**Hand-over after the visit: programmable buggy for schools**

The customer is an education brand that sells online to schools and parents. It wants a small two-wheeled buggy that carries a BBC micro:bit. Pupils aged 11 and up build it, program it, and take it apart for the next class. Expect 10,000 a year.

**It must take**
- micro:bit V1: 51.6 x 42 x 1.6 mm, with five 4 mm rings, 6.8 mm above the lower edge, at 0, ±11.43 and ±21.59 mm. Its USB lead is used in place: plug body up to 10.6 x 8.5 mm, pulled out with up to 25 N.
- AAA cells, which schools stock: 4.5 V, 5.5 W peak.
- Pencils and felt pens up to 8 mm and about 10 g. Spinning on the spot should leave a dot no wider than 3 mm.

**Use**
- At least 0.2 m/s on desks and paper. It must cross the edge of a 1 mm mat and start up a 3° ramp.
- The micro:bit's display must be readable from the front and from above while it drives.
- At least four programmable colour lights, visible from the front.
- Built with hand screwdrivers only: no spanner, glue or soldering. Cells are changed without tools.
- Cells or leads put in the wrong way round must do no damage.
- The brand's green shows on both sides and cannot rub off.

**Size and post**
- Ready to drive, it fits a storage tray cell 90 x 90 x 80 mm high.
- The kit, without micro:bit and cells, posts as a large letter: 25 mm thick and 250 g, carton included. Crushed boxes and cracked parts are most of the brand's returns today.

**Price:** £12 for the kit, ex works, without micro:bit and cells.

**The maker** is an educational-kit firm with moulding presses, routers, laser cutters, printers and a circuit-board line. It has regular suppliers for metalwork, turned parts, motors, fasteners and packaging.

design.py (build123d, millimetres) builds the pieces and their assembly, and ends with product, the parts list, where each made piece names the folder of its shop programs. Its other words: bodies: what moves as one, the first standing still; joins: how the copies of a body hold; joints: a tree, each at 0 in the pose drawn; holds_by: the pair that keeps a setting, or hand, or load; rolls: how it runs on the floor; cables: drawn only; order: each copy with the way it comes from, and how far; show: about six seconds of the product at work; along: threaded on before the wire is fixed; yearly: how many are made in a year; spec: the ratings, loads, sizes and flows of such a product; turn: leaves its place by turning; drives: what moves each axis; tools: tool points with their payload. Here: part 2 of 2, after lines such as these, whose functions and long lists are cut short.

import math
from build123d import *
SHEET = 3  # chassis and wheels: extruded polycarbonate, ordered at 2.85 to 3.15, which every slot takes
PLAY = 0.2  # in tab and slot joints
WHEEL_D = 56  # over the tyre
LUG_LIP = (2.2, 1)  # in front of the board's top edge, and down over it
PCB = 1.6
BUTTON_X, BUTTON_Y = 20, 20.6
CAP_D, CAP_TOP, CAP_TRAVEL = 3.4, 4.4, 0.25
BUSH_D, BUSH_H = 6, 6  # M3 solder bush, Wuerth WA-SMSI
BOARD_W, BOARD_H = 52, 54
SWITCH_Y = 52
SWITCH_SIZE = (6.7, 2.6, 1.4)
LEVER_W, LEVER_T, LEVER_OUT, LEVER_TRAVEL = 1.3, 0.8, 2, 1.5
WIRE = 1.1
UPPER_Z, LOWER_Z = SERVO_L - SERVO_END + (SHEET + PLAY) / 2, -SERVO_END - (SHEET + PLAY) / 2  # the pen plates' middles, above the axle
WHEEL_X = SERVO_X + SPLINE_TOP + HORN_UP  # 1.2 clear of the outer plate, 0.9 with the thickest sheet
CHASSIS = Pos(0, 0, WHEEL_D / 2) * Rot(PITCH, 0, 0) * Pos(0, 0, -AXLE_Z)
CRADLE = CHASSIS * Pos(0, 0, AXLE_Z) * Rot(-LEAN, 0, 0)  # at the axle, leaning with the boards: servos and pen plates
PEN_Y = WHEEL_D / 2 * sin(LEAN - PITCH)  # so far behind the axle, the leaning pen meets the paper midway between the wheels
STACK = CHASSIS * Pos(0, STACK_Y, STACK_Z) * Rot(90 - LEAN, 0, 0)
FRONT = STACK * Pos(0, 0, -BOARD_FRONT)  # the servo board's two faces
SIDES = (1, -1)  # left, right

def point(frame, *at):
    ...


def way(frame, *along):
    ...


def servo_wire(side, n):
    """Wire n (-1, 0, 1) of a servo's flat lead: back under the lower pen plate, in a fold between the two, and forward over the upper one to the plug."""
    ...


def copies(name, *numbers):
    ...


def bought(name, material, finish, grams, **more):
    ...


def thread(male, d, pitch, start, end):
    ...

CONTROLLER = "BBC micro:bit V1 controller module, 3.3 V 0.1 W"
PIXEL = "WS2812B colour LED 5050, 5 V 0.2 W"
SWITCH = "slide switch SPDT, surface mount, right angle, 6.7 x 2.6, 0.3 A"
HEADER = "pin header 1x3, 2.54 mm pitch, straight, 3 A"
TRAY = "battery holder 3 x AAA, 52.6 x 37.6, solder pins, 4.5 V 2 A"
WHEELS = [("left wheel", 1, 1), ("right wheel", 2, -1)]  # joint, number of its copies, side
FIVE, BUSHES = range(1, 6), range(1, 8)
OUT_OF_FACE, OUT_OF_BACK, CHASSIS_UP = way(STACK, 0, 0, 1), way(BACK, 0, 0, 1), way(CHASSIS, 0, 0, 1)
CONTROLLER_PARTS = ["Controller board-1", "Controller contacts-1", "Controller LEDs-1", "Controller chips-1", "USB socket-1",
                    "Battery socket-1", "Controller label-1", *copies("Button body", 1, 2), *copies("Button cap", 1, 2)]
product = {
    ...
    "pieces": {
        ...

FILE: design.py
        "Header bar": bought(HEADER, "PBT-GF30", "black plastic", 0.05),
        "Header pins": bought(HEADER, "brass", "tin", 0.12),
        "Bush": bought("threaded solder bush M3 x 6, surface mount", "steel", "tin", 1.05, threads=thread(False, 3, 0.5, BUSH_H, 0.2 - PCB)),
        "Pixel": bought(PIXEL, "PA6", "white plastic", 0.1),
        "Pixel lens": bought(PIXEL, "silicone", "#d9d5c6 plastic", 0.02),
        "Switch body": bought(SWITCH, "steel", "nickel", 0.1),
        "Switch lever": bought(SWITCH, "PA6", "black plastic", 0.01),
        "Cell holder": bought(TRAY, "PP", "black plastic", 5.5),
        "Holder contacts": bought(TRAY, "spring steel", "nickel", 1.1, flexible=True),
        "Cell": {"bought": "CELL AAA", "finish": "#c9a227 plastic", "grams": 11.5},  # alkaline, IEC LR03
        "Controller board": bought(CONTROLLER, "FR4", "black plastic", 6),
        "Controller contacts": bought(CONTROLLER, "copper", "gold", 0.1),
        "Controller LEDs": bought(CONTROLLER, "resin", "#e6dfb8 plastic", 0.05),
        "Controller chips": bought(CONTROLLER, "resin", "dark grey plastic", 0.5),
        "USB socket": bought(CONTROLLER, "steel", "nickel", 0.25),
        "Battery socket": bought(CONTROLLER, "PA6", "#ece6d4 plastic", 0.15),
        "Controller label": bought(CONTROLLER, "PET", "white plastic", 0.01),
        "Button body": bought(CONTROLLER, "PA6", "#75615e plastic", 0.25),
        "Button cap": bought(CONTROLLER, "PA6", "black plastic", 0.03),
    },
    "bodies": {
        "chassis": ["Base-1"],
        **{name: [f"Wheel-{n}", f"Tyre-{n}", f"Horn-{n}", f"Horn screw-{n}", f"Servo output-{n}", *copies("Wheel screw", 2 * n - 1, 2 * n)] for name, n, side in WHEELS},
        "switch lever": ["Switch lever-1"],
        "button A": ["Button cap-1"],
        "button B": ["Button cap-2"],
    },
    "joins": [
        *[[copy, "Servo board-1", "solder"] for copy in [*copies("Bush", *BUSHES), *copies("Pixel", *FIVE), *copies("Header pins", 1, 2), "Switch body-1", "Holder contacts-1"]],
        *[[f"Servo plug-{n}", f"Header pins-{n}", "press"] for n in (1, 2)],
        *[[f"Horn-{n}", f"Servo output-{n}", "press"] for n in (1, 2)],  # a push fit on the spline, which the centre screw keeps on
        *[[f"Tyre-{n}", f"Wheel-{n}", "press"] for n in (1, 2)],  # stretched into the rim's groove
        ["Front strip-1", "Base-1", "snap"],  # pulls out by hand, to free the stack and its cells
    ],
    "joints": [
        *[{"name": name, "type": "hinge", "on": "chassis", "moves": name, "at": [side * WHEEL_X, 0, WHEEL_D / 2], "axis": [1, 0, 0]} for name, n, side in WHEELS],
        {"name": "power switch", "type": "slide", "on": "chassis", "moves": "switch lever", "at": point(FRONT, 0, SWITCH_Y, SWITCH_SIZE[2] / 2),
         "axis": [-1, 0, 0], "range": [0, LEVER_TRAVEL], "holds_by": ["Switch lever-1", "Switch body-1"]},
        *[{"name": name, "type": "slide", "on": "chassis", "moves": name, "at": point(STACK, x, BUTTON_Y, CAP_TOP), "axis": OUT_OF_BACK, "range": [0, CAP_TRAVEL]}
          for name, x in (("button A", -BUTTON_X), ("button B", BUTTON_X))],
    ],
    # At 4.5 V a servo stalls at 0.119 N m and runs free at 94 rpm, 0.27 m/s; a third of the stall torque is its steady rating.
    "drives": [{"joint": name, "by": [f"Servo case-{n}", f"Servo output-{n}"], "rated": 0.04, "peak": 0.119, "speed": 560, "brake": False} for name, n, side in WHEELS],
    "tools": [{"on": "Pen plate-1", "at": point(CRADLE, 0, PEN_Y, UPPER_Z + SHEET / 2), "payload_kg": 0.01}],
    # The wheels carry 85% of the weight and the toes slide with the rest; on a quick start it rocks back onto the rear skids.
    "rolls": {"along": [0, -1, 0], "wheels": [[name, f"Tyre-{n}"] for name, n, side in WHEELS]},
    # Rails
    #   +BATT  4.5 V from three alkaline AAA cells, by the holder's pins through F1 (resettable, 1.5 A) to Q2, which blocks reversed cells, and Q1;
    #          the slide switch works their gates and is the stop for drives and boards
    #   VSW    4.5 V behind Q1: both servos (1 A together; 0.65 A each at stall), five pixels (0.2 A) and, through D1, the regulator;
    #          cells, fuse and transistors have 0.6 ohm, so it dips to 3.8 V when both servos start (0.10 N m each), above the pixels' 3.5;
    #          D1 keeps a USB supply on the controller away from servos and cells, and the regulator has 47 uF of its own behind it
    #   +3V3   3.3 V, 0.25 A, from the regulator through the fourth board screw to the controller (0.03 A); ground through the fifth
    # Signals, through the first three board screws: P0 to the pixels, P1 to the right servo, P2 to the left one
    # Each servo holds its own H-bridge and takes one flat lead to header J1 or J2: brown ground, red VSW, orange pulse.
    # A servo's standard plug has no key. Turned round, its ground meets the pulse pin, where 2k2 (R3, R4) lets only 2 mA reach the controller.
    # There are no brakes or encoders; the sensors and the two buttons are on the controller itself.
    "cables": [{"d": WIRE, "finish": f"{colour} plastic", "through": servo_wire(side, n)}
               for side in SIDES for n, colour in ((1, "#5a3420"), (0, "#c8201c"), (-1, "#f08a14"))],
    "order": [
        {"group": "stack", "steps": [
            {"put": ["Servo board-1"]},
            {"put": copies("Bush", *BUSHES), "from": OUT_OF_FACE, "travel": 10},
            *[{"put": [f"Pixel-{n}", f"Pixel lens-{n}"], "from": OUT_OF_FACE, "travel": 10} for n in FIVE],
            {"put": ["Switch body-1", "Switch lever-1"], "from": OUT_OF_FACE, "travel": 10},
            *[{"put": [f"Header bar-{n}", f"Header pins-{n}"], "from": OUT_OF_BACK, "travel": 10} for n in (1, 2)],
            {"put": ["Cell holder-1", "Holder contacts-1"], "from": OUT_OF_BACK, "travel": 20},
            {"put": copies("Holder screw", 1, 2), "from": OUT_OF_BACK, "travel": 20},
            {"put": ["Board spacer-1"], "from": OUT_OF_FACE, "travel": 10},
            {"put": CONTROLLER_PARTS, "from": OUT_OF_FACE, "travel": 20},
            {"put": copies("Board screw", *FIVE), "from": OUT_OF_FACE, "travel": 15},
            {"put": copies("Cell", 1, 2, 3), "from": OUT_OF_BACK, "travel": 20}]},
        *[{"group": name, "steps": [
            {"put": [f"Wheel-{n}"]},
            {"put": [f"Tyre-{n}"], "from": [side, 0, 0], "travel": 10},  # the maker stretches it over the rim
            {"put": [f"Horn-{n}"], "from": [-side, 0, 0], "travel": 10},
            {"put": copies("Wheel screw", 2 * n - 1, 2 * n), "from": [side, 0, 0], "travel": 12}]} for name, n, side in WHEELS],
        {"put": ["Base-1"]},
        {"put": copies("Upright", 1, 2), "from": CHASSIS_UP, "travel": 10},
        {"put": copies("Pen plate", 1, 2), "from": OUT_OF_FACE, "travel": 60},
        # Each servo's rest point is trimmed before it slides in. M2 screws get 0.05 N m at most, to spare the walls of the nut slots.
        *[{"put": [f"Servo case-{n}", f"Servo output-{n}"], "from": OUT_OF_FACE, "travel": 45} for name, n, side in WHEELS],
        *[step for name, n, side in WHEELS for step in (
            {"put": [f"Inner plate-{n}"], "from": [side, 0, 0], "travel": 15},
            {"put": [f"M2 nut-{4 + n}"], "path": [way(CRADLE, 0, 0, 4), [-side * 10, 0, 0], way(CRADLE, 0, 0, 30)]},  # it drops onto its seat in the upright
            {"put": [f"M2 screw-{4 + n}"], "from": [side, 0, 0], "travel": 15})],
        # With the chassis upside down, the four nuts of the base drop onto their seats in the uprights' feet.
        *[step for name, n, side in WHEELS for step in (
            {"put": [f"Outer plate-{n}"], "from": [side, 0, 0], "travel": 15},
            {"put": copies("M2 nut", 2 * n - 1, 2 * n), "from": way(CHASSIS, 0, 0, -1), "travel": 15},
            {"put": copies("M2 screw", 2 * n - 1, 2 * n), "from": [side, 0, 0], "travel": 15})],
        *[step for name, n, side in WHEELS for step in (
            {"put": [f"@{name}"], "from": [side, 0, 0], "travel": 15},
            {"put": [f"Horn screw-{n}"], "from": [side, 0, 0], "travel": 15})],
        # The top edge goes under the lugs, the foot swings in onto the ledges, and the strip locks it. The plugs go on last, from behind.
        {"put": ["@stack"], "turn": {"at": point(FRONT, 0, BOARD_H), "axis": [1, 0, 0], "angle": -26}, "path": [way(STACK, 0, -LUG_LIP[1] - PLAY, 0), way(STACK, 0, 0, 45)]},
        {"put": ["Front strip-1"], "from": CHASSIS_UP, "travel": 70},
        {"put": copies("Servo plug", 1, 2), "from": OUT_OF_BACK, "travel": 45},
    ],
    "show": [
        {"light": True, "seconds": 0.5},
        {"move": {"button A": CAP_TRAVEL}, "seconds": 0.25},
        {"move": {"button A": 0}, "seconds": 0.25},
        {"move": {"roll": 180}, "seconds": 2},
        {"move": {"roll": -60}, "seconds": 2},
        {"move": {"roll": 0}, "seconds": 1},
    ],
    "spec": {"grams": 186, "size": [None, 80, 70], "volts": 4.5, "watts": 5.5},
}
